**Background**
A warehouse operator moves plastic totes between picking, packing and goods-out with hand trolleys. It wants an indoor transport robot that carries a stack of totes and shares the aisles with people. The operator will run the fleet itself and pay for every repair. The maker plans 500 robots a year.

**Goals**
- Carry 100 kg in up to three stacked totes, each 540 x 390 x 296 mm (stacking pitch 286 mm), loaded loose by hand. The lowest tote stands no higher than 450 mm.
- Travel at 1 m/s on the level, climb and park on 5 degree ramps, and cross 4 mm sills at a creep.
- Turn on the spot within a 900 mm circle. With its load it is no wider than 600 mm.
- Run 16 hours on a charge, driving for half of the time and laden for half of that.
- Let a standing worker read a screen, give jobs and stop the robot, with the controls for this between 900 and 1,350 mm above the floor.

**Constraints**
- People ahead are detected to ISO 3691-4 at performance level d. From 1 m/s on the level it stops within 1 m, also when power fails.
- One person can push a dead robot aside.
- Empty mass is at most 65 kg.
- People lean on it: 200 N at the stop control, or at a height of 1,030 mm, must do no damage.
- Existing docks have two level electrodes, 142 and 178 mm above the floor, giving 43.2 V and 5 A.
- Floors are dry concrete. Liquid spilled from a tote must not reach the electrics.
- Battery and fuses are changed from above with hand tools.
- Building one robot may cost 9,000 dollars.
- The maker has a general metal and plastics shop with machining, sheet work, welding, finishing and electronics assembly. Outside suppliers offer castings, forgings, mouldings, extrusions, rubber and circuit boards.

## Design

**What load, ramp and aisle ask**

I budget 50 kg for the empty robot, but the groups add up to about 58 kg: frame and deck 22, arms with motors 12.4, battery 9, column and head 5, shell 4, electronics 3.4, casters 2. With 100 kg and three totes of 2.2 kg I design for 165 kg. On 5 degrees that pulls with 165 x 9.81 x sin 5° = 141 N. Rolling drag at 2% adds 32 N, so the drive must hold 173 N.

The turning circle settles the steering. A tricycle with its fixed axle under the tail, 244 mm behind the middle, would sweep about 1,220 mm. Two driven wheels near the middle, steered by their difference in speed, turn the 704 x 470 mm body in about 815 mm. Four casters steady it.

The totes stand crosswise. Their ends then overhang the body by 35 mm a side, and a person at the tail reaches the grips on both of them. The column with the screen goes to the nose, out of the loader's way, and a rubber stop keeps the stack off the head.

**Grip on six wheels**

Six wheels on a stiff frame don't all touch a real floor, and the driven ones may be those that hang. I could spring the drive wheels alone. To pass 240 N of braking at a friction of 0.6 they need 400 N between them, and an empty robot of 570 N then has only 170 N left on four casters. I want grip that grows with the load.

So each side gets two levers. The swing arm carries the front caster ahead of its pin and the drive wheel 152 mm behind it. The balance arm carries the rear caster, arches over the axle and presses on a polyurethane pad on the swing arm. The body stands on four pivots. I estimate 245 N on the two tyres empty and 535 N laden, to be confirmed on scales. A light spring keeps the arms together, and rubber buffers end the swing at 3.3 degrees each way.

The arms are milled from 6061 plate, which needs no tool at 1,000 of each a year. They turn on 12 mm steel pins in bronze bushes. A caster stands 34 mm outboard of its pin and a tyre 47, so hard braking twists a front pin's two bushes with 583 x 34 + 194 x 47 = 28,940 N mm. Their centres are 18 mm apart, so the outer one, 15 mm long, takes about 2,000 N, or 2,000 / (12 x 15) = 11 MPa; its wear is to be tested. The bought casters are rated 80 kg each; I estimate 59 kg on a front one under hard braking.

Between sill and tyre there are 47 mm, and the arm takes 30 of them, so a geared motor finds no room beside the wheel. I choose bought 6.5 inch hub motors. On a radius of 82.5 mm the ramp asks 173 x 0.0825 / 2 = 7.1 N m of each, against 8 rated and 16 peak. A 4 mm sill takes an estimated 360 N of the 388 N peak, so the motors can cross it slowly, but at a friction of 0.6 the tyres pass only 321 N, and the robot's own speed must do the rest. Two flats on each axle, clamped by four M6 screws, take the torque into the arm.

**Seeing feet, and stopping**

Each motor has a spring-applied brake of 10 N m. Together they give 20 / 0.0825 = 242 N, against the 141 N of the ramp. I estimate that the tyres pass 233 N at a friction of 0.6: 1.41 m/s², or 0.35 m from 1 m/s. With 0.2 s of response the stop takes 0.55 m. At a friction of 0.4 it is about 0.7 m.

People are detected by a safety laser scanner in a slot round the nose, where it sees about 260 degrees at shin height. Two scanners at opposite corners would watch the tail too, but they are among the dearest bought parts, and the cost aim decides for one. The robot therefore backs only at a creep, on to its dock or for a run at a sill. Scanner and stop button act on a safety relay, which removes motor torque and brake supply without help from the computer. A quarter-turn knob at the tail lifts both brakes through Bowden cables.

**A body that opens from above**

The base is a 4 mm steel floor plate with two 30 mm square tubes welded on. Four uprights carry a top frame, held by four M6 screws. At 500 a year I laser cut and fold nearly all the sheet parts, since stamping or casting tools would have few pieces to pay for them.

Deck and shell are aluminium, 4 and 2 mm. In steel of the same thickness they would add about 12 kg and take the robot past 65 kg. The ballast that the check below asks for does more good low down and as battery, so they stay aluminium. The shell is a rolled and welded band. The bumper, with its soft edges and recess, is vacuum formed from ABS over one tool. Only the head is injection moulded: it is small, and its bosses and ribs come free with the mould.

The column is a folded steel box of 160 x 56 mm. A pull of 200 N at a height of 1,030 mm, 633 mm above the deck, gives 127 N m. Tilting about the sole's front edge, that puts about 970 N on each of the two hardest-worked M5 screws of the six in its feet.

The deck is notched round the column, so it lifts off after ten screws with the column in place. Battery and two electronics trays then come up between the crossmembers. Welded housings shut the wheels off from the electrics. The deck mat laps 2 mm on to the shell's rim, over a seal, so spills run off outside.

On ramps the stack must stand against its stop, or the robot brakes badly if it rolls back down. An aluminium bar on the deck, 25 mm high and 3 mm behind the lowest tote, keeps it there with 6 mm of play. Brakes and rolling drag press the stack on it with (242 + 32) x 106.6 / 165 = 177 N, friction on the mat left out. Two M5 screws from below clamp the bar on the mat, which seals their holes.

The battery is a 38.4 V, 25 Ah pack. I count on 90% of its 960 Wh. At 30 W standing and 77 W driving, half of the time each, it lasts 864 / 53.5 = 16 hours.

The loom runs in saddles under the top rails and across ahead of the front uprights, clear of what lifts out. Motor leads leave through the hollow axles with a slack loop for the swing. The scanner's leads have loops too, so that it can be lowered through the floor and unplugged.

Assembly follows the same openings. The arms are hung from below on their pins, then the casters are screwed on. Driver, sonars and battery pan go in from above, followed by shell, bumper and scanner. Top frame, column, trays, battery and deck close it.

**Check against the brief**

- Payload 100 kg in three totes: with the load spread through them the casters bear it, at 59 of their 80 kg. The strength of frame and arms isn't shown; it is to be worked out and load tested. With all of it in the top tote, I expect a hard stop to nod the body on to its front buffers; to be tested. The totes stand at 397 mm, of 450 allowed: met.
- 1 m/s: met on the level, at 116 rpm; the motors' 300 W at 8 N m mean 358. The controller keeps to 0.5 m/s on slopes.
- Ramps: motor and brake torque suffice without ballast. With the ballast below, 191 kg ask 201 N, or 8.3 N m a motor. That is past the rated 8 and well under the peak of 16, so the motors' heat on the longest ramp is to be worked out and tested; if it is too much, they need a higher rating. Grip is to be tested; nose down and laden, the robot slides below a friction of about 0.32.
- 4 mm sills: met by calculation at a creep of 0.2 m/s; to be tested. At a friction of 0.6 the tyres pass 0.6 x 535 = 321 of the 360 N. The missing 39 N, over a climb of √(75 x 4) = 17 mm, take 0.7 J at most, and the laden robot brings 165 x 0.2² / 2 = 3.3 J. With the ballast, shared alike, a sill takes 417 N, past the motors' peak too; the tyres then lack 45 N, or 0.8 of 3.8 J. From rest against a sill it is missed, so there the robot must back off for a run.
- Turning circle 815 of 900 mm, width with totes 540 of 600 mm: met. With the feet and edge below it is 600 mm wide, with no width to spare. Out there the 900 mm circle ends √(450² - 300²) = 335 mm behind the axle, and the tail alone reaches 332, so the edge must be well rounded at its corners; to be checked on the drawing.
- 16 hours: not shown. The sum has nothing to spare, rests on estimated powers and leaves out the ballast's drag. The pack must grow, by what measured powers ask. Laden without a halt I expect about 8.5.
- Controls: glass from 1,058 mm, stop button up to 1,190 mm, within 900 to 1,350: met.
- Detection at level d: the scanner is specified for it; the whole chain is to be proved.
- Stop within 1 m: 0.55 to 0.7 m calculated, also when power fails, as springs apply the brakes; to be tested.
- Pushing by hand: about 32 N laden on the level with the brakes lifted, and 37 N with the ballast; to be tested.
- Mass about 58 of 65 kg: met by the sum, to be weighed. It misses my own 50 kg budget. With the ballast below it reaches at least 84 kg: missed.
- 200 N by hand: missed when the robot is empty, as a steady 100 N tips it. Feet 10 mm off the floor, to clear sills and ramps, must reach 280 mm from its centre of mass all round. They touch only at a lean of some 6 degrees, which costs about 30 mm of that, so ballast, partly as battery to keep the 16 hours, must bring it to at least 200 x 1,030 / 250 = 824 N. The strength is to be tested, above all that of the head's plastic shells.
- Dock: strips centred at 142 and 178 mm: met in height. Its 43.2 V suit the pack's 12 cells at 3.6 V each, and 5 A fill 25 Ah in about 5 hours. Their contact past the edge below is to be tested.
- Spills: not shown. The ten deck screws stand in open holes in the mat, which only butts on the column's sole. Both places need seals, which aren't in the model yet; then to be tested.
- Battery and fuses from above: met. The scanner comes out from below.
- Cost: not costed, so the 9,000 dollars stay open until parts and shop hours are added up, before release. One scanner, hub motors and folded sheet serve it.

Some weak spots remain. Nothing watches the tail, so docking and turning on the spot belong in marked zones. A pressure-sensitive edge round the tail, and out past totes and feet to 300 mm a side, must stop the robot there, from a creep that ends within its give. The charging strips must stand just proud of it on springs, or it would hold them off the dock. Empty and braked, a push of about 70 N on the screen rocks the body on to its buffers, and a steady 100 N tips it.

The model that follows lacks three changes: the feet with their ballast and the larger battery, the edge with the sprung strips, and the deck's missing seals. All three hold up its release, and before it I must:

1. Ask the buyer for the 19 kg or more past the limit; without them the 200 N stay missed.
2. Draw them, work out drive, brakes and turning circle again, work out the strength of frame and arms, and add up the cost.
3. Test strength, running time, stopping, sills, tipping, docking, spills, rolling back and the motors' heat on ramps.

design.py (build123d, millimetres) builds the pieces and their assembly, and ends with product, the parts list, where each made piece names the folder of its shop programs. Its other words: bodies: what moves as one, the first standing still; joins: how the copies of a body hold; joints: a tree, each at 0 in the pose drawn; holds_by: the pair that keeps a setting, or hand, or load; stops: copies that meet at the end of a range; couples: gears, screws, belts and cables; followers: pushed along until they touch; rolls: how it runs on the floor; springs: their two ends; cables: drawn only; order: each copy with the way it comes from, and how far; show: about six seconds of the product at work; along: threaded on before the wire is fixed; carries: the load of its use; yearly: how many are made in a year; spec: the ratings, loads, sizes and flows of such a product; drives: what moves each axis; tools: tool points with their payload. Part 1 of 4:

FILE: design.py
"""Warehouse tote transport robot: 100 kg, two braked hub motors and four casters on sprung, load-sharing arms, lidar, touchscreen column. It drives toward -y."""
import functools
import math

from build123d import *


# ---------------------------------------------------------------- skin
LENGTH, WIDTH, DECK_Z = 704, 470, 397
HALF_W, NOSE_Y, TAIL_Y = WIDTH / 2, -LENGTH / 2, LENGTH / 2
SIDES = (-1, 1)  # copy 1 is on the robot's right, copy 2 on its left
SKIRT_Z, BUMPER_Z, SLOT_Z = 100, 154, 209
CORNER_R, BOW_R, BOW_FLAT = 42, 1000, 20
BROW_Y, SHELL_LEAN = -348, 7
SHELL_T = 2
EDGE_BREAK = 0.3  # chamfer on the cut edges of shell, floor and column that a hand meets
RIM_W, RIM_H, RIM_R = 9, 8, 4
RIM_Z = DECK_Z - 3  # a tote that overhangs stands on the mat, clear of the rim
SEAM_X, SEAM_GAP = 128, 0.6  # welded seam in the tail
SLOT_Y, SLOT_SWEEP, SLOT_NOSE_X = -78, 35, 50
SLOT_WALL_Z = 142
SHELL_IN = HALF_W - SHELL_T
SLOT_NOSE_Y = SLOT_Y - (SHELL_IN - SLOT_NOSE_X) * math.tan(math.radians(SLOT_SWEEP))
LIGHT_Y, LIGHT_L, LIGHT_Z, LIGHT_H = 120, 340, 179, 26
ARROW_PITCH, ARROW_TIP, ARROW_WEB = 37, 10, 6
BUMPER_LEAN, BUMPER_EDGE_R = 22, 6
BUMPER_GAP = 0.8  # seam to the shell
BUMPER_T = 2.8  # from 4 mm sheet
BUMPER_DRAFT = 3
RECESS_X, RECESS_Z, RECESS_DEPTH, RECESS_RAMP = 186, 119, 2.5, 30
SONAR_X, SONAR_Y, SONAR_Z, SONAR_YAW = 123, -327, 138, 7
SONAR_L, SONAR_H, SONAR_DEPTH = 80, 17, 22
SONAR_WINDOW = (SONAR_L + 2, SONAR_H + 2)
LIDAR_Y, LIDAR_W, LIDAR_D, LIDAR_HOLE = -275, 60, 42, 66
LIDAR_BASE_H, LIDAR_H = 40, 92
LIDAR_CASE_W, LIDAR_CASE_H = 80, 37  # the safety scanner's case lies under the bumper

# ---------------------------------------------------------------- deck, column and head
MAT_T, DECK_T, DECK_GAP, RIM_GAP = 3, 4, 1, 2.5
MAT_LAP, SEAL_H, SEAL_SQUEEZE = 2, 3.5, 0.4  # the mat laps on to the rim, over a seal in the gap round the deck
DECK_TOP = DECK_Z - MAT_T
DECK_SCREW_X, DECK_SCREW_Y, DECK_SCREW_PITCH = 206, -270, 143
DECK_SCREWS = [(s * DECK_SCREW_X, DECK_SCREW_Y + k * DECK_SCREW_PITCH) for k in range(5) for s in SIDES]
FINGER_D, PLUG_HEAD, FINGER_HOLES = 25, 30, [(s * 60, 320) for s in SIDES]
COLUMN_W, COLUMN_D, COLUMN_Y = 160, 56, -288
COLUMN_T = 1.5
COLUMN_FRONT, COLUMN_BACK = COLUMN_Y - COLUMN_D / 2, COLUMN_Y + COLUMN_D / 2
COLUMN_IN = COLUMN_W / 2 - COLUMN_T
CHIN_Z, CHIN_OUT, CHIN_TOP, COLUMN_TOP = 980, 37, 1030, 1132
FOOT_T, FOOT_H, FOOT_OUT, FOOT_R = 4, 60, 30, 10
FOOT_SCREW_OUT, FOOT_SCREW_PITCH = 19, 18
FOOT_SCREWS = [(s * (COLUMN_W / 2 + FOOT_SCREW_OUT), COLUMN_Y + k * FOOT_SCREW_PITCH) for s in SIDES for k in (-1, 0, 1)]
CABLE_HOLE = 30
TOTE_STOP, TOTE_STOP_T = (70, 30), 35
TOTE_STOP_Z = DECK_Z + TOTE_STOP[1] / 2
WINDOW_L, WINDOW_H, WINDOW_T = 126, 38, 2
CAMERA_DEPTH, CAMERA_BAR_T, CAMERA_SCREWS = 11, 3, [(-52, 0), (52, 0)]
HEAD_W, HEAD_H, HEAD_D, HEAD_R, HEAD_EDGE_R = 214, 163, 42, 20, 4
HEAD_Y, HEAD_Z, HEAD_LEAN = -356, 1034, 25
HEAD_WALL, HEAD_BACK_T, BEZEL_D, HEAD_DRAFT = 2.5, 3.5, 36, 1
HEAD_FLOOR = HEAD_BACK_T - HEAD_D
GLASS_W, GLASS_H, GLASS_V = 186, 100, 77
DISPLAY_W, DISPLAY_H = 166, 86
BUTTON_U, BUTTON_W, BUTTON_HOLE, STOP_TRAVEL = 48, -20, 16.2, 3  # IEC 60947-5-1 hole for 16 mm buttons
HEAD_SCREWS, BOSS_END = [(s * 91, v) for s in SIDES for v in (13, HEAD_H - 13)], -11
SCREEN_SCREWS, SCREEN_BACK = [(s * 72, GLASS_V + k * 60) for s in SIDES for k in SIDES], BOSS_END
BUTTON_RIBS, RIB_END, CROWN_IN = [s * BUTTON_U + k * 14 for s in SIDES for k in SIDES], -30, HEAD_H - HEAD_WALL
NECK_SCREWS = [(s * 67, v) for s in SIDES for v in (25, 114)]  # near the head's corner posts, as a hand moves the robot by its head
NECK_T, NECK_L, NECK_SLOT_V, NECK_SLOT = 4, 122, 70, (28, 72)
SPEAKER_V, ANTENNA_U = 144, 90
HEAD = Location((0, HEAD_Y, HEAD_Z), (90 - HEAD_LEAN, 0, 0))  # x across, y up the face, z out of the screen
CHIN = Location((0, COLUMN_FRONT - CHIN_OUT / 2, CHIN_Z + CHIN_OUT / 2), (135, 0, 0))  # z is the camera's line of sight
BUTTONS = [Location((s * BUTTON_U, HEAD_H - (BEZEL_D + BUTTON_W) * math.tan(math.radians(HEAD_DRAFT)), BUTTON_W), (HEAD_DRAFT - 90, 0, 0)) for s in SIDES]
STOP, START = (HEAD * place for place in BUTTONS)

# ---------------------------------------------------------------- frame
FLOOR_Z, FLOOR_T, FLOOR_INSET = 102, 4, 7
FLOOR_TOP = FLOOR_Z + FLOOR_T
TUBE, TUBE_R, THIN_WALL, THICK_WALL = 30, 3, 1.5, 2
SILL_X, SILL_Y = 105, (-262, 315)
SILL_TOP = FLOOR_TOP + TUBE
UPRIGHT_YS, CAP_T = (-125, 290), 6
UPRIGHTS = [(s * SILL_X, y) for s in SIDES for y in UPRIGHT_YS]
RAIL_TOP = DECK_TOP - DECK_T
RAIL_Z = RAIL_TOP - TUBE
UPRIGHT_L = RAIL_Z - CAP_T - SILL_TOP
BEAM_W, BEAM_MITRE = 60, 28
BEAM_END = DECK_SCREW_X + TUBE / 2 - BEAM_W / 2 * math.tan(math.radians(BEAM_MITRE))
BULKHEAD_X, BULKHEAD_T, BULKHEAD_PLAY = 191, 3, 0.6
RAIL_Y = (COLUMN_Y + BEAM_W / 2, 314)
CROSS_END = DECK_SCREW_X - TUBE / 2
RIVNUT_D, RIVNUT_HEAD = 7, 8
FRAME_WASHER_D, FRAME_WASHER_T, ACCESS_D = 18, 1.6, 20
LUG_W, LUG_H, LUG_FOOT, LUG_T, LUG_HOLE = 24, 56, 27, 2, 17
LUG_FRONT_X, LUG_REAR_X = 191, 150
LUGS = [Location((s * LUG_FRONT_X, SLOT_Y - (SHELL_IN - LUG_FRONT_X) * math.tan(math.radians(SLOT_SWEEP)), FLOOR_TOP), s * SLOT_SWEEP) * Location((0, SHELL_T, 0)) for s in SIDES]
LUGS += [Location((s * LUG_REAR_X, TAIL_Y - SHELL_T, FLOOR_TOP), 180) for s in SIDES]
LUG_SCREWS = [tuple((lug * Location((0, LUG_HOLE, 0))).position)[:2] for lug in LUGS]
POSTS, POST_D, POST_PILOT = [(s * x, y) for s in SIDES for x, y in ((66, -228), (196, -270))], 16, (3.4, 16)
POST_H = BUMPER_Z - BUMPER_T - FLOOR_TOP - 0.1
CLEAR = {3: 3.4, 4: 4.5, 5: 5.5, 6: 6.6, 8: 9}  # ISO 273 medium
FLOAT = {5: 7, 6: 9}  # holes that take up the scatter of a weldment
CLINCH_HOLE = {3: 4.2, 4: 5.4}

# ---------------------------------------------------------------- wheels and suspension
AXLE_Y, TRACK, TYRE_D, TYRE_W = 20, 378, 165, 44
AXLE_Z = TYRE_D / 2
CASTER_X, CASTER_YS, CASTER_D, CASTER_W, TRAIL, THREAD_GUARD_D = 176, (-202, 244), 75, 30, 26, 46
CASTERS = [(s * CASTER_X, y) for y in CASTER_YS for s in SIDES]
CASTER_PLATE, CASTER_PLATE_T, CASTER_PITCH, KINGPIN_HOLE = 72, 3, 56, 40
CASTER_SCREWS = [(i * CASTER_PITCH / 2, j * CASTER_PITCH / 2) for i in SIDES for j in SIDES]
# The body stands on four pivots, and two levers a side share its load among the wheels. The swing arm carries the front caster and the drive wheel.
# The balance arm carries the rear caster, arches over the axle and bears on a pad on the swing arm.
ARM_X, ARM_W, ARM_T, ARM_R, SWING, BALANCE_SWING = 142, 30, 25, 8, 3.3, (-2, 2.3)
CLEVIS_YS, PAD_Y = (-114, 125), -32
PIVOT_LEAD = 18  # the front pins lie ahead of their clevises' webs, so that the tail stays down under the brakes
PIVOT_YS = (CLEVIS_YS[0] - PIVOT_LEAD, CLEVIS_YS[1])
ARM_TOP = FLOOR_TOP - ARM_T
PIVOT_Z = ARM_TOP - ARM_T / 2
ARM_AXLE, ARM_PAD, BALANCE_PAD = AXLE_Y - PIVOT_YS[0], PAD_Y - PIVOT_YS[0], PAD_Y - PIVOT_YS[1]
ARM_PAD_D, ARM_PAD_H, ARM_PAD_STUD = 25, 15, 16
BALANCE_NOSE, BALANCE_ARCH, BALANCE_T, BALANCE_LEG = (-16, 20), 50.5, 16, (-62, -74, -56, -38)  # nose about the pad, underside of the arch, corners of its leg
BALANCE_TOP = BALANCE_ARCH + BALANCE_T
RISER_L, RISER_TOP, RISER_SCREWS, RISER_TAP = 30, FLOOR_TOP - PIVOT_Z, [(0, -7), (0, 7)], (18, 22)
CASTER_ARM_T, ARM_CASTER, BUFFER_X = 10, (CASTER_X - ARM_X, 52), 136  # the swivel as seen from the riser
BUFFER_LEAD = 24  # the front buffers stand ahead of the swivels
BUFFER_Y = CASTER_YS[0] - BUFFER_LEAD
RISER_YS = [y - k * ARM_CASTER[1] for k, y in zip(SIDES, CASTER_YS)]
ARM_RISER, BALANCE_RISER = (riser - pivot for riser, pivot in zip(RISER_YS, PIVOT_YS))
GUSSET_L, GUSSET_T, GUSSET_TOE, GUSSET_PITCH = 43, 3, 8, 22
GUSSETS = [Location(Plane((s * (SILL_X + TUBE / 2), y + k * GUSSET_PITCH / 2, FLOOR_TOP), x_dir=(s, 0, 0), z_dir=(0, -s, 0))) for y in CLEVIS_YS for s in SIDES for k in SIDES]
PIN_D, PIN_PLAY, PIN_L, CLIP_GROOVE, CLIP_T = 12, 0.04, 52, 9, 1.1  # grooves to DIN 6799
BUSH_D, BUSH_L, BUSH_FLANGE = 14, 13.5, 1.5
CLEVIS_IN, CLEVIS_T, CLEVIS_W, CLEVIS_R = 34, 4, 32, 10
CLEVIS_NOSE, CLEVIS_NECK = 12, 20  # a front clevis's radius round the pin, and the height where its legs widen
CLIP_X = CLEVIS_IN / 2 + CLEVIS_T + 0.4
BUFFER_D, BUFFER_H, BUFFER_STUD, BUFFER_TAP, BUFFER_GAP = 16, 10, 10, (12, 15), 5.7
AXLE_D, AXLE_FLATS, GROOVE_W = 20, 17, 20.2
GROOVE_DEPTH = ARM_TOP - AXLE_Z + AXLE_FLATS / 2
CLAMP_L, CLAMP_Z, CLAMP_SCREWS = 48, 2 * AXLE_Z - ARM_TOP, [(i * 7.5, j * 16.5) for i in SIDES for j in SIDES]
SPRING_D, SPRING_WIRE, SPRING_COILS, SPRING_FREE, SPRING_L = 25, 2, 5, 48, 38
SPRING_SEAT_D, SPRING_SEAT = 26, 3
SPRING_Z = PIVOT_Z + BALANCE_TOP - SPRING_SEAT
CUP_D, CUP_T, CUP_SPIGOT, CUP_ANVIL, CUP_NECK, CUP_PILOT = 26, 4, (20, 5), (16, 21.8), (20, 4), (6, 4)  # steps as diameter and length
TOWER_T, TOWER_W, STOP_TOWER_W, TOWER_OUT = 4, 60, 30, 34
TOWER_TOP, STOP_TOWER_TOP = SPRING_Z + SPRING_L + CUP_T + CUP_NECK[1] + TOWER_T, FLOOR_TOP + CASTER_ARM_T + BUFFER_H + BUFFER_GAP + TOWER_T
WELL_X, WELL_YS, TONGUE_X, TONGUE_W = 121, (-69, 289), SILL_X + TUBE / 2 + GUSSET_L, 60  # the wheels' opening in the floor, and the tongue in it that carries the rear pivot
CASTER_WELL_X, CASTER_WELL_YS = (WELL_X, 217), (-245, CLEVIS_YS[0] - CLEVIS_W / 2)
HOUSING_T, HOUSING_X, HOUSING_LAND = 1.5, (SILL_X + TUBE / 2, 215), 4
ARCH_Z, ARCH_Y, HOUSING_Z, CHEEK_Z = 186, 110, 153, 206
LEDGE_X, LEDGE_Z = (HOUSING_X[1], SHELL_IN - 1.5), 124
GROMMETS, GROMMET_HOLE, MOTOR_LEAD_D, LEAD_SAG_Z = [(s * 50, -45) for s in SIDES], 20, 9, 60

# ---------------------------------------------------------------- hub motor, z outward from the middle of the tyre
HUB_D, HUB_BOSS_D, HUB_END, HUB_DISH, HUB_SCREW_R = 132, 48, 33, (66, 92, 2), 55
HUB_CAP_D, HUB_CAP_DEPTH = 32, 1.5
STATOR_D, STATOR_W, AIR_GAP, BRAKE_D, BRAKE_Z = 100, 30, 0.5, 96, -29
LEVER_R, LEVER_W, LEVER_T, LEVER_Z, LEVER_RING, LEVER_SWING = 72, 10, 2.5, -26.5, (60, 76), 8  # the brake's release lever points up
SHEATH_D, SHEATH_STOP, SHEATH_HOLE, SHEATH_Z, SHEATH_R = 5, (26, 34), 10, 138, 28  # its Bowden cable
SHEATH_WAYS = [Location((s * sum(HOUSING_X) / 2, WELL_YS[1] + HOUSING_LAND - HOUSING_T, SHEATH_Z), (-90, 0, 0)) for s in SIDES]
AXLE_END, AXLE_FLAT_Z = (ARM_X + k * ARM_W / 2 - TRACK / 2 for k in SIDES)
MOTORS = [Location(Plane((s * TRACK / 2, AXLE_Y, AXLE_Z), x_dir=(0, 0, 1), z_dir=(s, 0, 0))) for s in SIDES]
ARMS = [Location((s * ARM_X, y, PIVOT_Z)) for y in PIVOT_YS for s in SIDES]

# ---------------------------------------------------------------- electrics
SHEET_T, PCB_T, STANDOFF_L = 2, 1.6, 8
BATTERY_W, BATTERY_L, BATTERY_H, BATTERY_Y, PAD_T = 164, 260, 165, 132, 3
BATTERY_Z = FLOOR_TOP + SHEET_T + PAD_T
CUSHION_X, CUSHION_T, CUSHION_SQUEEZE, BATTERY_PLAY, PAN_FLARE = 62, 10, 3, 1.5, 6
PAN_CUSHIONS = [Location((0, BATTERY_Y, FLOOR_TOP), 90 * k) * Location((size / 2 + SHEET_T + BATTERY_PLAY, 0, 0), (0, PAN_FLARE, 0)) * Location((-SHEET_T, 0, 15))
                for k, size in enumerate((BATTERY_W, BATTERY_L) * 2)]
STRAP_Z = BATTERY_Z + BATTERY_H + CUSHION_T - CUSHION_SQUEEZE
BATTERY_SOCKETS = {"plus": (65, 105), "minus": (65, -105), "board": (65, -75), "data": (-65, -105)}
BATTERY_SCREWS, PAN_H, STRAP_W = [(i * 66, j * 112) for i in SIDES for j in SIDES], 24, 40
DRIVER_Y, DRIVER_SIZE, DRIVER_SCREWS = -122, (150, 97, 31), [(i * 70, j * 30) for i in SIDES for j in SIDES]
DRIVER_SOCKETS = {"right": (-50, 15), "left": (50, 15), "plus": (52, -32), "minus": (34, -32), "safe": (10, -32), "brakes": (-10, -32), "can": (-30, -32), "encoders": (-50, -32), "logic": (52, -14)}
LIDAR_PLATE_W, LIDAR_PLATE_T, LIDAR_SCREWS, LIDAR_PLATE_SCREWS = 116, 3, [(i * 23, j * 23) for i in SIDES for j in SIDES], [(s * 50, 0) for s in SIDES]
LIDAR_PILOT, LIDAR_PILOT_T, LIDAR_PLAY, LIDAR_PLUG_WAY = LIDAR_CASE_W + 2, 10, 0.5, (54, 62)
LIDAR_SOCKETS = {name: (x, LIDAR_CASE_W / 2 + 2, 13) for name, x in (("encoders", -18), ("data", 0), ("safety", 18))}
LIDAR_Z = FLOOR_Z + LIDAR_PILOT_T
SONARS = [Location((s * SONAR_X, SONAR_Y, SONAR_Z), s * SONAR_YAW) for s in SIDES]
SONAR_SCREW_X, SONAR_FOOT_SCREWS = 24, [(-18, 41), (18, 41)]
TRAY_Z, TRAY_L, TRAY_H, TRAY_LIP, TRAY_EAR = 260, 375, 130, 9, (36, 30)
TRAY_LUG, TRAY_LUG_HOLE, TRAY_TOP = (22, 32), 22, TRAY_Z + TRAY_H / 2
TRAY_LUGS = [Location((s * SILL_X, y - k * TUBE / 2, TRAY_TOP - SHEET_T), 180 * (k > 0)) for s in SIDES for k, y in zip(SIDES, UPRIGHT_YS)]
TRAY_SCREW_U = (UPRIGHT_YS[1] - UPRIGHT_YS[0] - TUBE) / 2 - TRAY_LUG_HOLE
CONTROL, POWER = (Location(Plane((s * (SILL_X + TUBE / 2 + SHEET_T), sum(UPRIGHT_YS) / 2, TRAY_Z), x_dir=(0, s, 0), z_dir=(s, 0, 0))) for s in SIDES)
COMPUTER_U, CONTROLLER_U, RELAY_U, CONTACTOR_U, POWER_BOARD_U, BRANCH_U, FUSE_U = 100, -85, -160, -105, 15, 130, 168
COMPUTER_SCREWS, GEAR_SCREWS = [(i * 37.5, j * 37.5) for i in SIDES for j in SIDES], [(0, -22), (0, 22)]  # computer: VESA 75
COMPUTER_SOCKETS = {name: (u, 58, 22) for name, u in (("lidar", 60), ("camera", 38), ("screen", 16), ("service", -16), ("power", -38), ("controller", -60))}
RELAY_SOCKETS = {"stop": (-12, 44, 14), "release": (-12, 44, 27), "start": (-12, 44, 40), "status": (12, 44, 14), "lidar": (12, 44, 27), "driver": (12, 44, 40),
                 "mirror": (12, -44, 20), "power": (-12, -44, 40), "logic": (12, -44, 40)}
CONTACTOR_STUDS = {"in": (13, 38, 16), "out": (-13, 38, 16), "board": (13, 38, 36), "precharge": (-13, 38, 36), "coil": (8, -38, 20), "mirror": (-8, -38, 20)}
FUSE_STUDS = {"in": (0, 42, 16), "out": (7, -42, 16), "charge": (-7, -42, 16)}
BRANCH_TABS = {"supply in": (-8, -42, 16), "supply out": (-8, 42, 16), "charge out": (8, -42, 16), "charge in": (8, 42, 16)}
CONTROLLER_SIZE, POWER_BOARD_SIZE, BOARD_EDGE, BOARD_POST = (170, 90), (180, 100), 5, (-7.5, 27)
# The boards' sockets stand along their upper edges, where a finger reaches them from the open deck.
CONTROLLER_SOCKETS = {name: (u, 36) for name, u in (("right light", -71), ("left light", -59), ("power", -39), ("stop", -19), ("left sonar", -3), ("right sonar", 16),
                                                    ("computer", 34), ("battery", 51), ("can", 68))}
POWER_SOCKETS = {name: (u, 40) for name, u in (("dock", -68), ("charger", -46), ("charge", -33), ("battery", -17), ("contactor", -3), ("relay", 11), ("brakes", 25),
                                               ("computer", 38), ("screen", 48), ("controller", 66))}
POLE_PITCH = {"dock": 4, "charge": 5.5, "battery": 5, "contactor": 4}  # between the two leads of a plug
CONTROLLER = CONTROL * Location((CONTROLLER_U, 0, STANDOFF_L - SHEET_T))
POWER_BOARD = POWER * Location((POWER_BOARD_U, 0, STANDOFF_L - SHEET_T))
LIGHT_BOND = 0.5
LIGHTS = [Location(Plane((s * (SHELL_IN - LIGHT_BOND), LIGHT_Y, LIGHT_Z), x_dir=(0, 1, 0), z_dir=(s, 0, 0))) for s in SIDES]
DIFFUSER_L, DIFFUSER_H, DIFFUSER_T, DIFFUSER_ROOM, LIGHT_TAP = 360, 32, 10, (164, 18, 8), (7.2, 8)
LIGHT_SCREWS, LIGHT_ROOMS, LIGHT_SOCKET = [(-174, 0), (0, 0), (174, 0)], [(-87, 0), (87, 0)], (110, 0)
LOOM_Z, SADDLE_YS = RAIL_Z - 16.5, ((-125, 70, 290), (-125, 9, 290))
SADDLES = [Location((s * DECK_SCREW_X, y, RAIL_Z), (180, 0, 0)) for s, ys in zip(SIDES, SADDLE_YS) for y in ys]
SADDLES += [Location(Plane((s * SILL_X, UPRIGHT_YS[0] - TUBE / 2, LOOM_Z), x_dir=(0, 0, 1), z_dir=(0, -1, 0))) for s in SIDES]
PANEL_Z, PANEL_WINDOW, PANEL_T, CARRIER_PLATE_Z, DOCK_WINDOW, DOCK_T, TAIL_LAP = 305, (200, 64), SHELL_T, 160, (140, 68), 6, 16
PANEL, DOCK = (Location(Plane((0, TAIL_Y - SHELL_T, z), x_dir=(-1, 0, 0), z_dir=(0, 1, 0))) for z in (PANEL_Z, CARRIER_PLATE_Z))
PANEL_SCREWS, DOCK_SCREWS = ([(i * (w + TAIL_LAP) / 2, j * (h + TAIL_LAP) / 2) for i in SIDES for j in SIDES] for w, h in (PANEL_WINDOW, DOCK_WINDOW))
SWITCH_U, SWITCH_HOLE, CHARGER_U, USB_U, SOCKET_HOLE = -70, (22, 44.5), 52, 82, 16.2
RELEASE_W, RELEASE_DEPTH, RELEASE_CUP, RELEASE_TURN = 60, 32, (50, 16), 90  # brake release in the middle of the panel
RELEASE_SCREWS, RELEASE_DRUM, RELEASE_DRUM_Z = [(i * 24, j * 24) for i in SIDES for j in SIDES], (13, 8), -24
RELEASE_OUTLETS = [(RELEASE_DRUM[0] / 2, RELEASE_DRUM_Z + 3 * s) for s in SIDES]
STRIP_L, STRIP_H, STRIP_T, STRIP_V, STRIP_SCREW_U, TERMINAL_U = 120, 16, 3, 18, 41, -53
STRIP_SCREWS, TERMINALS = [(i * STRIP_SCREW_U, j * STRIP_V) for j in SIDES for i in SIDES], [(TERMINAL_U, j * STRIP_V) for j in SIDES]
STRIP_HOLES = [(u, 0) for u in (TERMINAL_U, -STRIP_SCREW_U, STRIP_SCREW_U)]
TERMINAL_HOLE, TERMINAL_NUT_H, RING_TERMINAL_T, RING_TERMINAL_L, WASHER_T = 10, 10, 0.8, 15, 0.5

# ---------------------------------------------------------------- totes
TOTE_L, TOTE_W, TOTE_PITCH, TOTE_FOOT, TOTE_Y, TOTE_RIB, TOTE_WALL = 540, 390, 286, 10, -27, 11, 3
TOTE_SIDE_RIBS, TOTE_BAND_RIBS, TOTE_END_RIBS, TOTE_HANDLE = (68, 202), (134,), (122,), (50, 62)
TOTE_BAR, TOTE_BAR_GAP, TOTE_BAR_TAP = (200, 20, 25), 3, (15, 18)  # on the deck, behind the lowest tote
TOTE_BAR_Y = TOTE_Y + TOTE_W / 2 + TOTE_BAR_GAP + TOTE_BAR[1] / 2
TOTE_BAR_SCREWS = [(s * 80, 0) for s in SIDES]

ADD, CUT = Mode.ADD, Mode.SUBTRACT
ORIGIN = [(0, 0)]


# ================================================================ features
def tan(angle):
    return math.tan(math.radians(angle))


def about(middle, size):
    return middle - size / 2, middle + size / 2


def moved(points, x=0, y=0):
    return [(u + x, v + y) for u, v in points]


def board_screws(size):
    return [(i * (size[0] / 2 - BOARD_EDGE), j * (size[1] / 2 - BOARD_EDGE)) for i in SIDES for j in SIDES] + [BOARD_POST]


def block(x, y, z, mode=ADD):
    """A box between two values on each axis."""
    with Locations((sum(x) / 2, sum(y) / 2, sum(z) / 2)):
        Box(abs(x[1] - x[0]), abs(y[1] - y[0]), abs(z[1] - z[0]), mode=mode)


def prism(sketch, low, high, plane=Plane.XY, mode=ADD):
    """The sketch laid on a plane and extruded between two heights."""
    extrude(plane.offset(low) * sketch, high - low, dir=plane.z_dir, mode=mode)


def rounds(d, low, high, at=ORIGIN, plane=Plane.XY, mode=ADD):
    with BuildSketch() as sketch:
        with Locations(*at):
            Circle(d / 2)
    prism(sketch.sketch, low, high, plane, mode)


def holes(d, low, high, at=ORIGIN, plane=Plane.XY):
    rounds(d, low, high, at, plane, CUT)


def pads(size, r, low, high, at=ORIGIN, plane=Plane.XY, mode=ADD):
    """Rectangles with corner radius r; with half the width as r they are slots."""
    with BuildSketch() as sketch:
        with Locations(*at):
            if r == size[1] / 2:
                SlotOverall(*size)
            elif r:
                RectangleRounded(*size, r)
            else:
                Rectangle(*size)
    prism(sketch.sketch, low, high, plane, mode)


def cones(low_d, high_d, low, high, at=ORIGIN, plane=Plane.XY, mode=ADD):
    with Locations(*[plane.location * Location((u, v, (low + high) / 2)) for u, v in at]):
        Cone(low_d / 2, high_d / 2, high - low, mode=mode)


def polygon(points, radii=None):
    """A closed outline; radii gives a radius for some of its corners, by their index."""
    with BuildSketch() as sketch:
        Polygon(*points, align=None)
        for k, r in (radii or {}).items():
            fillet(sketch.vertices().sort_by_distance((*points[k], 0))[0], r)
    return sketch.sketch


def turned(points, radii=None, mode=ADD):
    """A section of (radius, z) points revolved about z."""
    revolve(Plane.XZ * polygon(points, radii), Axis.Z, mode=mode)


def drilled_up(d, low, high, point):
    """A blind hole on the axis that ends in the drill's point."""
    turned([(0, low), (d / 2, low), (d / 2, high), (0, high + d / 2 / tan(point / 2))], mode=CUT)


def tapped(d, core, face, thread, drilled, at, way=1):
    """Blind tapped holes that go up from a face, or with way -1 down."""
    for size, depth in ((d, thread), (core, drilled)):
        holes(size, *sorted((face, face + way * depth)), at)


def folded(points, t):
    """Section of a sheet that lies to the left of a line, bent at one thickness of inside radius."""
    line = [Vector(*p) for p in points]
    ways = [(b - a).normalized() for a, b in zip(line, line[1:])]
    lefts = [Vector(-w.Y, w.X) for w in (ways[0], *ways, ways[-1])]
    other = [p + (a + b) * (t / (1 + a.dot(b))) for p, a, b in zip(line, lefts, lefts[1:])]
    radii = {}
    for k in range(1, len(line) - 1):
        turns_left = ways[k - 1].cross(ways[k]).Z > 0
        radii[k], radii[2 * len(line) - 1 - k] = (2 * t, t) if turns_left else (t, 2 * t)
    return polygon([(p.X, p.Y) for p in line + other[::-1]], radii)


def tube(w, h, wall):
    with BuildSketch() as sketch:
        RectangleRounded(w, h, TUBE_R)
        RectangleRounded(w - 2 * wall, h - 2 * wall, TUBE_R - wall, mode=CUT)
    return sketch.sketch


def rivnut_holes(face, at, plane=Plane.XY):
    """Countersunk seats for M5 rivet nuts in the tube wall at that height."""
    holes(RIVNUT_D, face - 3, face, at, plane)
    cones(RIVNUT_D, RIVNUT_HEAD, face - (RIVNUT_HEAD - RIVNUT_D) / 2, face, at, plane, CUT)


BOW_ANGLE = math.degrees(math.asin((HALF_W - CORNER_R) / math.hypot(BOW_R - CORNER_R, BOW_FLAT)) - math.atan2(BOW_FLAT, BOW_R - CORNER_R))


def plan(nose, inset=0, tail=TAIL_Y):
    """The robot's outline from above: bowed front, straight sides, round corners."""
    r = CORNER_R - inset
    with BuildSketch() as sketch:
        with BuildLine():
            bow = CenterArc((0, nose + BOW_R), BOW_R - inset, -90 - BOW_ANGLE, 2 * BOW_ANGLE)
            flat = PolarLine(bow @ 1, BOW_FLAT, BOW_ANGLE)
            front = JernArc(flat @ 1, flat % 1, r, 90 - BOW_ANGLE)
            side = Line(front @ 1, (HALF_W - inset, tail - CORNER_R))
            rear = JernArc(side @ 1, (0, 1), r, 90)
            mirror([flat, front, side, rear], Plane.YZ)
            Line(rear @ 1, (CORNER_R - HALF_W, tail - inset))
        make_face()
    return sketch.sketch


def slot_line(x, shift=0):
    """The V at the back of the lidar slot, out to x on each side and moved square to itself toward the tail."""
    nose_x, nose_y = SLOT_NOSE_X - shift * tan(SLOT_SWEEP / 2), SLOT_NOSE_Y + shift
    end_y = nose_y + (x - nose_x) * tan(SLOT_SWEEP)
    return [(-x, end_y), (-nose_x, nose_y), (nose_x, nose_y), (x, end_y)]


# ================================================================ shell and bumper
@functools.cache
def shell_body(inset):
    with BuildPart() as body:
        prism(plan(0, inset, 2 * LENGTH), -DECK_Z, DECK_Z, Plane(Location((0, BROW_Y, RIM_Z - RIM_H), (SHELL_LEAN, 0, 0))))
        prism(plan(-LENGTH, inset), SKIRT_Z - inset, RIM_Z - RIM_H + inset, mode=Mode.INTERSECT)
    return body.part


def light_window(start, end):
    """One arrow of a side light, in y and z."""
    low, high = about(LIGHT_Z, LIGHT_H)
    return polygon([(start, LIGHT_Z), (start + ARROW_TIP, low), (end, low), (end - ARROW_TIP, LIGHT_Z), (end, high), (start + ARROW_TIP, high)], {0: 8, 1: 3, 2: 1, 3: 10, 4: 1, 5: 3})


def make_shell_band():
    front, rear = about(LIGHT_Y, LIGHT_L)
    with BuildPart() as band:
        add(shell_body(0))
        add(shell_body(SHELL_T), mode=CUT)
        block((-WIDTH, WIDTH), (-LENGTH, SLOT_Y), (0, SLOT_Z), CUT)
        for k in range(3):
            start = front + k * ARROW_PITCH
            prism(light_window(start, rear if k == 2 else start + ARROW_PITCH + ARROW_TIP - ARROW_WEB), -WIDTH, WIDTH, Plane.YZ, CUT)
        for place, window, screws in ((PANEL, PANEL_WINDOW, PANEL_SCREWS), (DOCK, DOCK_WINDOW, DOCK_SCREWS)):  # service and charging windows
            pads(window, 6, -1, SHELL_T + 1, plane=Plane(place), mode=CUT)
            holes(CLEAR[3], -1, SHELL_T + 1, screws, Plane(place))
        block(about(SEAM_X, SEAM_GAP), about(TAIL_Y, 10), (0, DECK_Z), CUT)
    return band.part


def make_shell_rim():
    with BuildPart() as rim:
        prism(plan(BROW_Y), RIM_Z - RIM_H, RIM_Z)
        fillet(rim.edges().group_by(Axis.Z)[-1], RIM_R)
        prism(plan(BROW_Y, RIM_W), RIM_Z - RIM_H, RIM_Z, mode=CUT)
        block(about(SEAM_X, SEAM_GAP), about(TAIL_Y, 30), (0, DECK_Z), CUT)
    return rim.part


def make_slot_ceiling():
    with BuildPart() as ceiling:
        prism(plan(BROW_Y + (RIM_Z - RIM_H - SLOT_Z) * tan(SHELL_LEAN) + 0.4, SHELL_T), SLOT_Z, SLOT_Z + SHELL_T)
        prism(polygon(slot_line(HALF_W, SHELL_T) + [(HALF_W, TAIL_Y), (-HALF_W, TAIL_Y)]), SLOT_Z, SLOT_Z + SHELL_T, mode=CUT)
    return ceiling.part


def make_slot_wall():
    with BuildPart() as wall:
        prism(folded(slot_line(SHELL_IN), SHELL_T), SLOT_WALL_Z, SLOT_Z)
    return wall.part


def make_shell_lug():
    with BuildPart() as lug:
        prism(folded([(0, LUG_H), (0, 0), (LUG_FOOT, 0)], LUG_T), -LUG_W / 2, LUG_W / 2, Plane.YZ)
        holes(CLINCH_HOLE[4], 0, LUG_T, [(0, LUG_HOLE)])
    return lug.part


def bumper_loft(inset, heights, nose, lean, edge_r=0):
    """The outline swept up from its nose at the skirt, leaning back in front and drafted at the sides."""
    wall_shift = inset * (1 / math.cos(math.radians(lean)) - 1)
    with BuildPart() as body:
        loft([Plane.XY.offset(z) * plan(nose + wall_shift + (z - SKIRT_Z) * (tan(lean) - tan(BUMPER_DRAFT)), inset + (z - SKIRT_Z) * tan(BUMPER_DRAFT), 0) for z in heights], ruled=True)
        if edge_r:
            fillet(body.edges().group_by(Axis.Z)[-1], edge_r - inset)
    return body.part


@functools.cache
def bumper_body(inset, bottom):
    """The bumper's outside, or with the wall as inset its inside; the sonars sit in a shallow recess with ramps at its foot and ends."""
    yaw, rise = math.asin(RECESS_X / BOW_R), RECESS_Z - SKIRT_Z
    end_y = NOSE_Y + BOW_R * (1 - math.cos(yaw)) + rise * tan(BUMPER_LEAN)
    with BuildPart() as recess:
        block(about(0, 2 * RECESS_X + 16), (NOSE_Y, LIDAR_Y), (RECESS_Z - 5, BUMPER_Z + 1))
        add(bumper_loft(inset, (SKIRT_Z, BUMPER_Z - inset + 0.2), NOSE_Y + RECESS_DEPTH, BUMPER_LEAN, BUMPER_EDGE_R), mode=CUT)
        add(bumper_loft(inset, (SKIRT_Z, BUMPER_Z + 5), NOSE_Y + rise * (tan(BUMPER_LEAN) - tan(BUMPER_LEAN + RECESS_RAMP)), BUMPER_LEAN + RECESS_RAMP), mode=CUT)
        with Locations(*[Location((s * RECESS_X, end_y, RECESS_Z), (-BUMPER_LEAN, 0, s * (math.degrees(yaw) - RECESS_RAMP))) * Location((0, 25 + inset, 0)) for s in SIDES]):
            Box(80, 50, 120, mode=CUT)
    with BuildPart() as body:
        add(bumper_loft(inset, (bottom, BUMPER_Z - inset), NOSE_Y, BUMPER_LEAN, BUMPER_EDGE_R))
        add(recess.part, mode=CUT)
    return body.part


def make_bumper():
    with BuildPart() as bumper:
        add(bumper_body(0, SKIRT_Z))
        add(bumper_body(BUMPER_T, SKIRT_Z - 10), mode=CUT)
        block((-WIDTH, WIDTH), (SLOT_Y - BUMPER_GAP, TAIL_Y), (0, SLOT_Z), CUT)
        prism(polygon(slot_line(WIDTH, -BUMPER_GAP), {1: 5, 2: 5}), 0, SLOT_Z, mode=CUT)
        pads((LIDAR_HOLE, LIDAR_HOLE), 4, BUMPER_Z - 5, SLOT_Z, [(0, LIDAR_Y)], mode=CUT)
        pads(SONAR_WINDOW, SONAR_WINDOW[1] / 2, -LIDAR_Y, LENGTH, [(s * SONAR_X, SONAR_Z) for s in SIDES], Plane.XZ, CUT)
    return bumper.part


def make_bumper_post():
    with BuildPart() as post:
        rounds(POST_D, 0, POST_H)
        drilled_up(POST_PILOT[0], 0, POST_PILOT[1], 118)
    return post.part


def make_diffuser():
    with BuildPart() as diffuser:
        pads((DIFFUSER_L, DIFFUSER_H), 0, -DIFFUSER_T, 0)
        pads(DIFFUSER_ROOM[:2], 6, -DIFFUSER_T, DIFFUSER_ROOM[2] - DIFFUSER_T, LIGHT_ROOMS, mode=CUT)
        tapped(3, 2.5, -DIFFUSER_T, *LIGHT_TAP, LIGHT_SCREWS)
    return diffuser.part


def make_diffuser_tape():  # elastic, so that the acrylic can grow along the aluminium shell
    with BuildPart() as tape:
        pads((DIFFUSER_L, DIFFUSER_H), 0, 0, LIGHT_BOND)
        pads((LIGHT_L, LIGHT_H), 0, 0, LIGHT_BOND, mode=CUT)
    return tape.part


def make_light_board():
    with BuildPart() as board:
        pads((DIFFUSER_L, LIGHT_H), 2, 0, PCB_T)
        holes(3.2, 0, PCB_T, LIGHT_SCREWS)
    return board.part


def make_service_panel():
    with BuildPart() as panel:
        pads([v + 2 * TAIL_LAP for v in PANEL_WINDOW], 4, -PANEL_T, 0)
        holes(CLINCH_HOLE[3], -PANEL_T, 0, PANEL_SCREWS)
        holes(SOCKET_HOLE, -PANEL_T, 0, [(CHARGER_U, 0), (USB_U, 0)])
        pads(SWITCH_HOLE, 0.5, -PANEL_T, 0, [(SWITCH_U, 0)], mode=CUT)
        holes(RELEASE_CUP[0], -PANEL_T, 0)
        holes(CLEAR[3], -PANEL_T, 0, RELEASE_SCREWS)
    return panel.part


def make_contact_carrier():
    with BuildPart() as carrier:
        pads([v + 2 * TAIL_LAP for v in DOCK_WINDOW], 4, -DOCK_T, 0)
        holes(CLEAR[3], -DOCK_T, 0, DOCK_SCREWS + STRIP_SCREWS)
        holes(TERMINAL_HOLE, -DOCK_T, 0, TERMINALS)  # each terminal nut bears on its strip, so that no contact pressure passes through plastic
    return carrier.part


def make_charging_strip():
    with BuildPart() as strip:
        pads((STRIP_L, STRIP_H), 3, 0, STRIP_T)
        holes(CLEAR[3], 0, STRIP_T, STRIP_HOLES)
        cones(CLEAR[3], 6.8, STRIP_T - 1.7, STRIP_T, STRIP_HOLES, mode=CUT)  # countersink for ISO 10642 M3
    return strip.part


# ================================================================ frame and deck
def sonar_foot_screws():
    return [tuple((place * Location((x, y, 0))).position)[:2] for place in SONARS for x, y in SONAR_FOOT_SCREWS]


FLOOR_TAPS = moved(BATTERY_SCREWS, y=BATTERY_Y) + moved(DRIVER_SCREWS, y=DRIVER_Y) + moved(LIDAR_PLATE_SCREWS, y=LIDAR_Y) + sonar_foot_screws()


def make_floor_plate():
    (front, rear), (near, far) = WELL_YS, about(PIVOT_YS[1], TONGUE_W)
    well = [(HALF_W, front), (WELL_X, front), (WELL_X, near), (TONGUE_X, near), (TONGUE_X, far), (WELL_X, far), (WELL_X, rear), (HALF_W, rear)]
    with BuildPart() as floor:
        prism(plan(NOSE_Y + 3, FLOOR_INSET), FLOOR_Z, FLOOR_TOP)
        for s in SIDES:
            prism(polygon([(s * x, y) for x, y in well], dict.fromkeys(range(1, 7), 6)), FLOOR_Z, FLOOR_TOP, mode=CUT)
        pads([b - a for a, b in (CASTER_WELL_X, CASTER_WELL_YS)], 4, FLOOR_Z, FLOOR_TOP, [(s * sum(CASTER_WELL_X) / 2, sum(CASTER_WELL_YS) / 2) for s in SIDES], mode=CUT)
        pads((BATTERY_W - 20, 92), 15, FLOOR_Z, FLOOR_TOP, [(0, BATTERY_Y + k * 56) for k in SIDES], mode=CUT)  # the battery tray and the driver's base shut these windows
        pads([v - 26 for v in DRIVER_SIZE[:2]], 10, FLOOR_Z, FLOOR_TOP, [(0, DRIVER_Y)], mode=CUT)
        pads((LIDAR_PILOT + LIDAR_PLAY,) * 2, 4, FLOOR_Z, FLOOR_TOP, [(0, LIDAR_Y)], mode=CUT)
        pads(LIDAR_PLUG_WAY, 4, FLOOR_Z, FLOOR_TOP, [(0, LIDAR_Y + LIDAR_PLUG_WAY[1] / 2)], mode=CUT)
        holes(4, FLOOR_Z, FLOOR_TOP, FLOOR_TAPS)
        holes(5, FLOOR_Z, FLOOR_TOP, LUG_SCREWS + POSTS)
        holes(GROMMET_HOLE, FLOOR_Z, FLOOR_TOP, GROMMETS)
    return floor.part


HOUSING_YS = (WELL_YS[0] - HOUSING_LAND, WELL_YS[1] + HOUSING_LAND)
HOUSING_LINE = [(HOUSING_YS[1], FLOOR_TOP), (HOUSING_YS[1], HOUSING_Z), (ARCH_Y, HOUSING_Z), (ARCH_Y - ARCH_Z + HOUSING_Z, ARCH_Z), (HOUSING_YS[0], ARCH_Z), (HOUSING_YS[0], FLOOR_TOP)]


def make_wheel_housing():  # it shuts the wheel and the balance arm off from the electrics
    rear = HOUSING_YS[1]
    with BuildPart() as housing:
        prism(folded(HOUSING_LINE, HOUSING_T), *about(0, HOUSING_X[1] - HOUSING_X[0]), Plane.YZ)
        holes(SHEATH_HOLE, rear - HOUSING_T, rear, [(SHEATH_Z, 0)], Plane.ZX)
    return housing.part


def make_housing_cheek():  # the inner wall, which stands on the sill and backs the tray
    front, rear = HOUSING_YS[0], UPRIGHT_YS[1] - TUBE / 2 - 1
    outline = [(front, SILL_TOP), (rear, SILL_TOP), (rear, HOUSING_Z), (ARCH_Y, HOUSING_Z), (ARCH_Y, CHEEK_Z), (front, CHEEK_Z)]
    with BuildPart() as cheek:
        prism(polygon(outline, dict.fromkeys((3, 4, 5), 6)), *about(0, HOUSING_T), Plane.YZ)
    return cheek.part


def make_outer_cheek():  # it stands on the ledge and shields the light
    front, rear = HOUSING_YS
    outline = [(front, LEDGE_Z), (rear, LEDGE_Z), *HOUSING_LINE[1:-1]]
    with BuildPart() as cheek:
        prism(polygon(outline, dict.fromkeys((2, 3, 4, 5), 2 * HOUSING_T)), *about(0, HOUSING_T), Plane.YZ)
    return cheek.part

def make_housing_ledge():  # it roofs the hub's boss, and shuts the wheel's well out to the shell
    front, rear = HOUSING_YS
    with BuildPart() as ledge:
        prism(folded([(rear, FLOOR_TOP), (rear, LEDGE_Z), (front, LEDGE_Z), (front, FLOOR_TOP)], HOUSING_T), *about(0, LEDGE_X[1] - LEDGE_X[0]), Plane.YZ)
    return ledge.part


def make_caster_housing():  # a lid over the front caster's well, lapped on to the sill
    x, y = CASTER_WELL_X[1] + HOUSING_LAND, (CASTER_WELL_YS[1] - CASTER_WELL_YS[0]) / 2 + HOUSING_T
    top, relief = SILL_TOP + HOUSING_T, 2 * HOUSING_T + 0.5
    with BuildPart() as housing:
        prism(folded([(y, FLOOR_TOP), (y, top), (-y, top), (-y, FLOOR_TOP)], HOUSING_T), HOUSING_X[0], x - relief, Plane.YZ)
        prism(folded([(x, FLOOR_TOP), (x, top), (HOUSING_X[0], top)], HOUSING_T), relief - y, y - relief, Plane.XZ)
        pads((16, 2 * y - TUBE), 3, SILL_TOP, top, [(HOUSING_X[0], 0)])
    return housing.part


def make_gusset():
    with BuildPart() as gusset:
        prism(polygon([(0, 0), (GUSSET_L, 0), (GUSSET_L, GUSSET_TOE), (GUSSET_TOE, TUBE), (0, TUBE)], {2: 3, 3: 3}), -GUSSET_T / 2, GUSSET_T / 2)
    return gusset.part


def make_sill():
    with BuildPart() as sill:
        prism(tube(TUBE, TUBE, THICK_WALL), *SILL_Y, Plane.ZX)
        rivnut_holes(TUBE / 2, [(0, BATTERY_Y)])
    return sill.part


def make_upright():
    with BuildPart() as upright:
        prism(tube(TUBE, TUBE, THICK_WALL), 0, UPRIGHT_L)
    return upright.part


def make_upright_cap():
    with BuildPart() as cap:
        pads((TUBE, TUBE), TUBE_R, 0, CAP_T)
        holes(6, 0, CAP_T)
    return cap.part


def make_tray_lug():
    with BuildPart() as lug:
        pads(TRAY_LUG, 2, -CAP_T, 0, [(0, TRAY_LUG[1] / 2)])
        holes(5, -CAP_T, 0, [(0, TRAY_LUG_HOLE)])
    return lug.part


def make_top_rail():
    with BuildPart() as rail:
        prism(tube(TUBE, TUBE, THIN_WALL), *RAIL_Y, Plane.ZX)
        rivnut_holes(TUBE / 2, [(0, y) for _, y in DECK_SCREWS[2::2]])
    return rail.part


def make_crossmember():
    at = [(s * SILL_X, 0) for s in SIDES]
    with BuildPart() as member:
        prism(tube(TUBE, TUBE, THIN_WALL), -CROSS_END, CROSS_END, Plane.YZ)
        holes(FLOAT[6], -TUBE, 0, at)
        holes(ACCESS_D, 0, TUBE, at)
    return member.part


BEAM_NUTS = moved(DECK_SCREWS[:2] + FOOT_SCREWS, y=-COLUMN_Y)


def make_column_beam():
    run = BEAM_W * tan(BEAM_MITRE)
    with BuildPart() as beam:
        prism(tube(BEAM_W, TUBE, THICK_WALL), -HALF_W, HALF_W, Plane.YZ)
        prism(polygon([(run - BEAM_END, -BEAM_W), (BEAM_END - run, -BEAM_W), (BEAM_END + run, BEAM_W), (-BEAM_END - run, BEAM_W)]), -TUBE, TUBE, mode=Mode.INTERSECT)
        rivnut_holes(TUBE / 2, BEAM_NUTS)
        holes(CABLE_HOLE, -TUBE, TUBE)
    return beam.part


def make_bulkhead():  # it keeps the beam's open end square when the column is pushed
    with BuildPart() as bulkhead:
        pads([v - 2 * THICK_WALL - BULKHEAD_PLAY for v in (TUBE, BEAM_W)], 2, -BULKHEAD_T / 2, BULKHEAD_T / 2)
    return bulkhead.part


SOLE_SIZE = (COLUMN_W + 2 * FOOT_OUT, COLUMN_D)


def deck_notch(gap):
    """From the nose to behind the column's sole: the deck lifts off with the column in place."""
    x, y = SOLE_SIZE[0] / 2 + gap, COLUMN_BACK + gap
    return polygon([(-x, NOSE_Y), (x, NOSE_Y), (x, y), (-x, y)], {2: FOOT_R + gap, 3: FOOT_R + gap})


def make_deck():
    with BuildPart() as deck:
        prism(plan(BROW_Y, RIM_W + RIM_GAP), RAIL_TOP, DECK_TOP)
        prism(deck_notch(DECK_GAP), RAIL_TOP, DECK_TOP, mode=CUT)
        holes(FLOAT[5], RAIL_TOP, DECK_TOP, DECK_SCREWS)
        holes(FINGER_D, RAIL_TOP, DECK_TOP, FINGER_HOLES)
        holes(CLEAR[5], RAIL_TOP, DECK_TOP, moved(TOTE_BAR_SCREWS, y=TOTE_BAR_Y))
    return deck.part


def make_deck_nose():
    with BuildPart() as nose:
        prism(plan(BROW_Y, RIM_W + RIM_GAP), RAIL_TOP, DECK_TOP)
        prism(deck_notch(0), RAIL_TOP, DECK_TOP, mode=Mode.INTERSECT)
        holes(6, RAIL_TOP, DECK_TOP, FOOT_SCREWS)
        holes(CABLE_HOLE + 8, RAIL_TOP, DECK_TOP, [(0, COLUMN_Y)])
    return nose.part


def make_deck_mat():  # it laps over the deck's seams, and butts on the column's sole
    with BuildPart() as mat:
        prism(plan(BROW_Y, RIM_W - MAT_LAP), DECK_TOP, DECK_Z)
        holes(12, DECK_TOP, DECK_Z, DECK_SCREWS)
        holes(PLUG_HEAD, DECK_TOP, DECK_Z, FINGER_HOLES)
        holes(CLEAR[5], DECK_TOP, DECK_Z, moved(TOTE_BAR_SCREWS, y=TOTE_BAR_Y))
        prism(deck_notch(0), DECK_TOP, DECK_Z, mode=CUT)
        fillet(mat.edges().filter_by(Axis.Z).group_by(Axis.Y)[0], 2)
    return mat.part


def make_nose_mat():
    with BuildPart() as mat:
        prism(plan(BROW_Y, RIM_W - MAT_LAP), DECK_TOP, DECK_Z)
        block(about(0, SOLE_SIZE[0]), (NOSE_Y, COLUMN_FRONT), (DECK_TOP, DECK_Z), Mode.INTERSECT)
        fillet(mat.edges().filter_by(Axis.Z), 2)
    return mat.part


def make_deck_seal():  # stuck inside the rim and drawn free; the deck's edge squeezes it
    with BuildPart() as seal:
        prism(plan(BROW_Y, RIM_W), RIM_Z - SEAL_H, RIM_Z)
        prism(plan(BROW_Y, RIM_W + RIM_GAP + SEAL_SQUEEZE), RIM_Z - SEAL_H, RIM_Z, mode=CUT)
        chamfer(seal.faces().sort_by(Axis.Z)[-1].inner_wires()[0].edges(), 1)
    return seal.part


def make_deck_plug():  # it shuts a finger hole, flush with the mat
    r = FINGER_D / 2
    with BuildPart() as plug:
        turned([(0, MAT_T), (PLUG_HEAD / 2, MAT_T), (PLUG_HEAD / 2, 0), (r, 0), (r, -DECK_T), (r + 0.8, -DECK_T), (r - 0.5, -DECK_T - 3), (r - 3, -DECK_T - 3), (r - 3, 0), (0, 0)])
    return plug.part


# ================================================================ suspension
def make_clevis():
    x, top, r = CLEVIS_IN / 2 + CLEVIS_T, FLOOR_Z - PIVOT_Z, CLEVIS_W / 2
    with BuildPart() as clevis:
        prism(folded([(x, -r), (x, top), (-x, top), (-x, -r)], CLEVIS_T), -r, r, Plane.XZ)
        fillet(clevis.edges().filter_by(Axis.X).group_by(Axis.Z)[0], CLEVIS_R)
        holes(PIN_D, -x, x, plane=Plane.YZ)
    return clevis.part


def make_front_clevis():  # its legs reach forward under the caster's well, clear of the swivelling wheel
    x, top, r = CLEVIS_IN / 2 + CLEVIS_T, FLOOR_Z - PIVOT_Z, CLEVIS_NOSE
    near, far = about(PIVOT_LEAD, CLEVIS_W)
    leg = [(near, top), (near, CLEVIS_NECK), (-r, CLEVIS_NECK - near - r), (-r, -r), (far, -r), (far, top)]
    with BuildPart() as clevis:
        prism(folded([(x, -r), (x, top), (-x, top), (-x, -r)], CLEVIS_T), -far, r, Plane.XZ)
        prism(polygon(leg, {1: CLEVIS_T, 2: r, 3: r, 4: CLEVIS_R}), -x, x, Plane.YZ, Mode.INTERSECT)
        holes(PIN_D, -x, x, plane=Plane.YZ)
    return clevis.part


TOWER_X = SILL_X + TUBE / 2 - ARM_X


def tower(top, width):
    """An angle on the sill's side that reaches over the arms."""
    prism(folded([(TOWER_X + TOWER_OUT, 0), (TOWER_X, 0), (TOWER_X, FLOOR_TOP + 6 - top)], TOWER_T), -width / 2, width / 2, Plane.XZ)


def make_spring_tower():  # it bears the spring, and ends the drive wheel's rise
    with BuildPart() as angle:
        tower(TOWER_TOP, TOWER_W)
        holes(CLEAR[6], -TOWER_T, 0)
    return angle.part


def make_stop_tower():  # over the front caster's arm, it ends the drive wheel's droop
    with BuildPart() as angle:
        tower(STOP_TOWER_TOP, STOP_TOWER_W)
    return angle.part


def riser_line(middle):
    """The end of an arm, in y and z: it rises to the caster arm, and slopes clear of the swivelling wheel."""
    s, top = math.copysign(1, middle), ARM_T / 2
    near, far = about(middle, s * RISER_L)
    return [(near, top), (near, RISER_TOP), (far, RISER_TOP), (far, top), (near + 3 * s, -top)]


def swing_arm_outline():
    """Corners in y and z, and their radii."""
    end = ARM_AXLE + CLAMP_L / 2
    return [(end, -ARM_T / 2), (end, ARM_T / 2), *riser_line(ARM_RISER)], {2: ARM_R, 6: ARM_R}


def balance_arm_outline():
    """Corners in y and z, and their radii."""
    (tip, throat), (toe, knee, shoulder, heel), sole = (BALANCE_PAD + y for y in BALANCE_NOSE), BALANCE_LEG, ARM_T / 2 + ARM_PAD_H
    arch = [(heel, ARM_T / 2), (shoulder, BALANCE_TOP), (tip, BALANCE_TOP), (tip, sole), (throat, sole), (throat, BALANCE_ARCH), (knee, BALANCE_ARCH), (toe, -ARM_T / 2)]
    return riser_line(BALANCE_RISER)[::-1] + arch, {**dict.fromkeys((0, 4, 5, 10, 11, 12), ARM_R), 6: ARM_R + BALANCE_T}


def arm_blank(outline, riser):
    """An arm with the seat for its bushes and the threads for its caster arm."""
    side = ARM_W / 2
    prism(polygon(*outline), -side, side, Plane.YZ)
    holes(BUSH_D, -side, side, plane=Plane.YZ)
    for plane in (Plane.YZ, Plane.ZY):
        cones(BUSH_D, BUSH_D + 1, side - 0.5, side, plane=plane, mode=CUT)
    tapped(8, 6.8, RISER_TOP, *RISER_TAP, moved(RISER_SCREWS, y=riser), -1)


def make_swing_arm():
    top = ARM_T / 2
    with BuildPart() as arm:
        arm_blank(swing_arm_outline(), ARM_RISER)
        block(about(0, ARM_W), about(ARM_AXLE, GROOVE_W), (top - GROOVE_DEPTH, top), CUT)
        holes(CLEAR[6], -top, top, moved(CLAMP_SCREWS, y=ARM_AXLE))
        holes(6, -top, top, [(0, ARM_PAD)])
    return arm.part


def make_balance_arm():
    seat = BALANCE_TOP - SPRING_SEAT
    with BuildPart() as arm:
        arm_blank(balance_arm_outline(), BALANCE_RISER)
        holes(SPRING_SEAT_D, seat, BALANCE_TOP, [(0, BALANCE_PAD)])
        tapped(5, 4.2, seat, *BUFFER_TAP, [(0, BALANCE_PAD)], -1)
    return arm.part


def make_axle_clamp():  # it stands clear of the arm, so that its screws squeeze the axle's flats; 125 MPa at their 10 N m
    with BuildPart() as clamp:
        pads((ARM_W, CLAMP_L), 0, 0, ARM_T)
        pads((ARM_W, GROOVE_W), 0, 0, GROOVE_DEPTH, mode=CUT)
        holes(6, 0, ARM_T, CLAMP_SCREWS)
    return clamp.part


ARM_BUFFER_HOLE = (BUFFER_X - ARM_X, ARM_CASTER[1] + BUFFER_LEAD)


def make_caster_arm():  # turned round or over, it fits all four corners
    (x, y), half, faces = ARM_CASTER, CASTER_PLATE / 2 + 1, about(0, CASTER_ARM_T)
    outline = [(-ARM_W / 2, -RISER_L / 2), (ARM_W, -RISER_L / 2), (x + half, y - half), (x + half, y + half), (-ARM_W / 2, y + half)]
    with BuildPart() as arm:
        prism(polygon(outline, dict.fromkeys(range(5), 6)), *faces)
        holes(CLEAR[8], *faces, RISER_SCREWS)
        holes(6, *faces, moved(CASTER_SCREWS, x, y))
        holes(5, *faces, [ARM_BUFFER_HOLE])
        holes(KINGPIN_HOLE, *faces, [ARM_CASTER])
    return arm.part


def make_pivot_pin():
    with BuildPart() as pin:
        rounds(PIN_D - PIN_PLAY, -PIN_L / 2, PIN_L / 2)
        chamfer(pin.edges().filter_by(GeomType.CIRCLE), 0.8)
        for s in SIDES:
            near, far = s * CLIP_X, s * (CLIP_X + CLIP_T + 0.05)
            turned([(CLIP_GROOVE / 2, near), (PIN_D, near), (PIN_D, far), (CLIP_GROOVE / 2, far)], mode=CUT)
    return pin.part


def make_spring():
    with BuildPart() as spring:
        rounds(SPRING_D, 0, SPRING_L)
        holes(SPRING_D - 2 * SPRING_WIRE, 0, SPRING_L)
    return spring.part


CUP_SHOULDER = CUP_T + CUP_NECK[1]
CUP_LOWER = [(CUP_ANVIL[0] / 2 - 1, -CUP_ANVIL[1]), (CUP_ANVIL[0] / 2, 1 - CUP_ANVIL[1]), (CUP_ANVIL[0] / 2, -CUP_SPIGOT[1] - 3), (CUP_SPIGOT[0] / 2, -CUP_SPIGOT[1]), (CUP_SPIGOT[0] / 2, 0)]
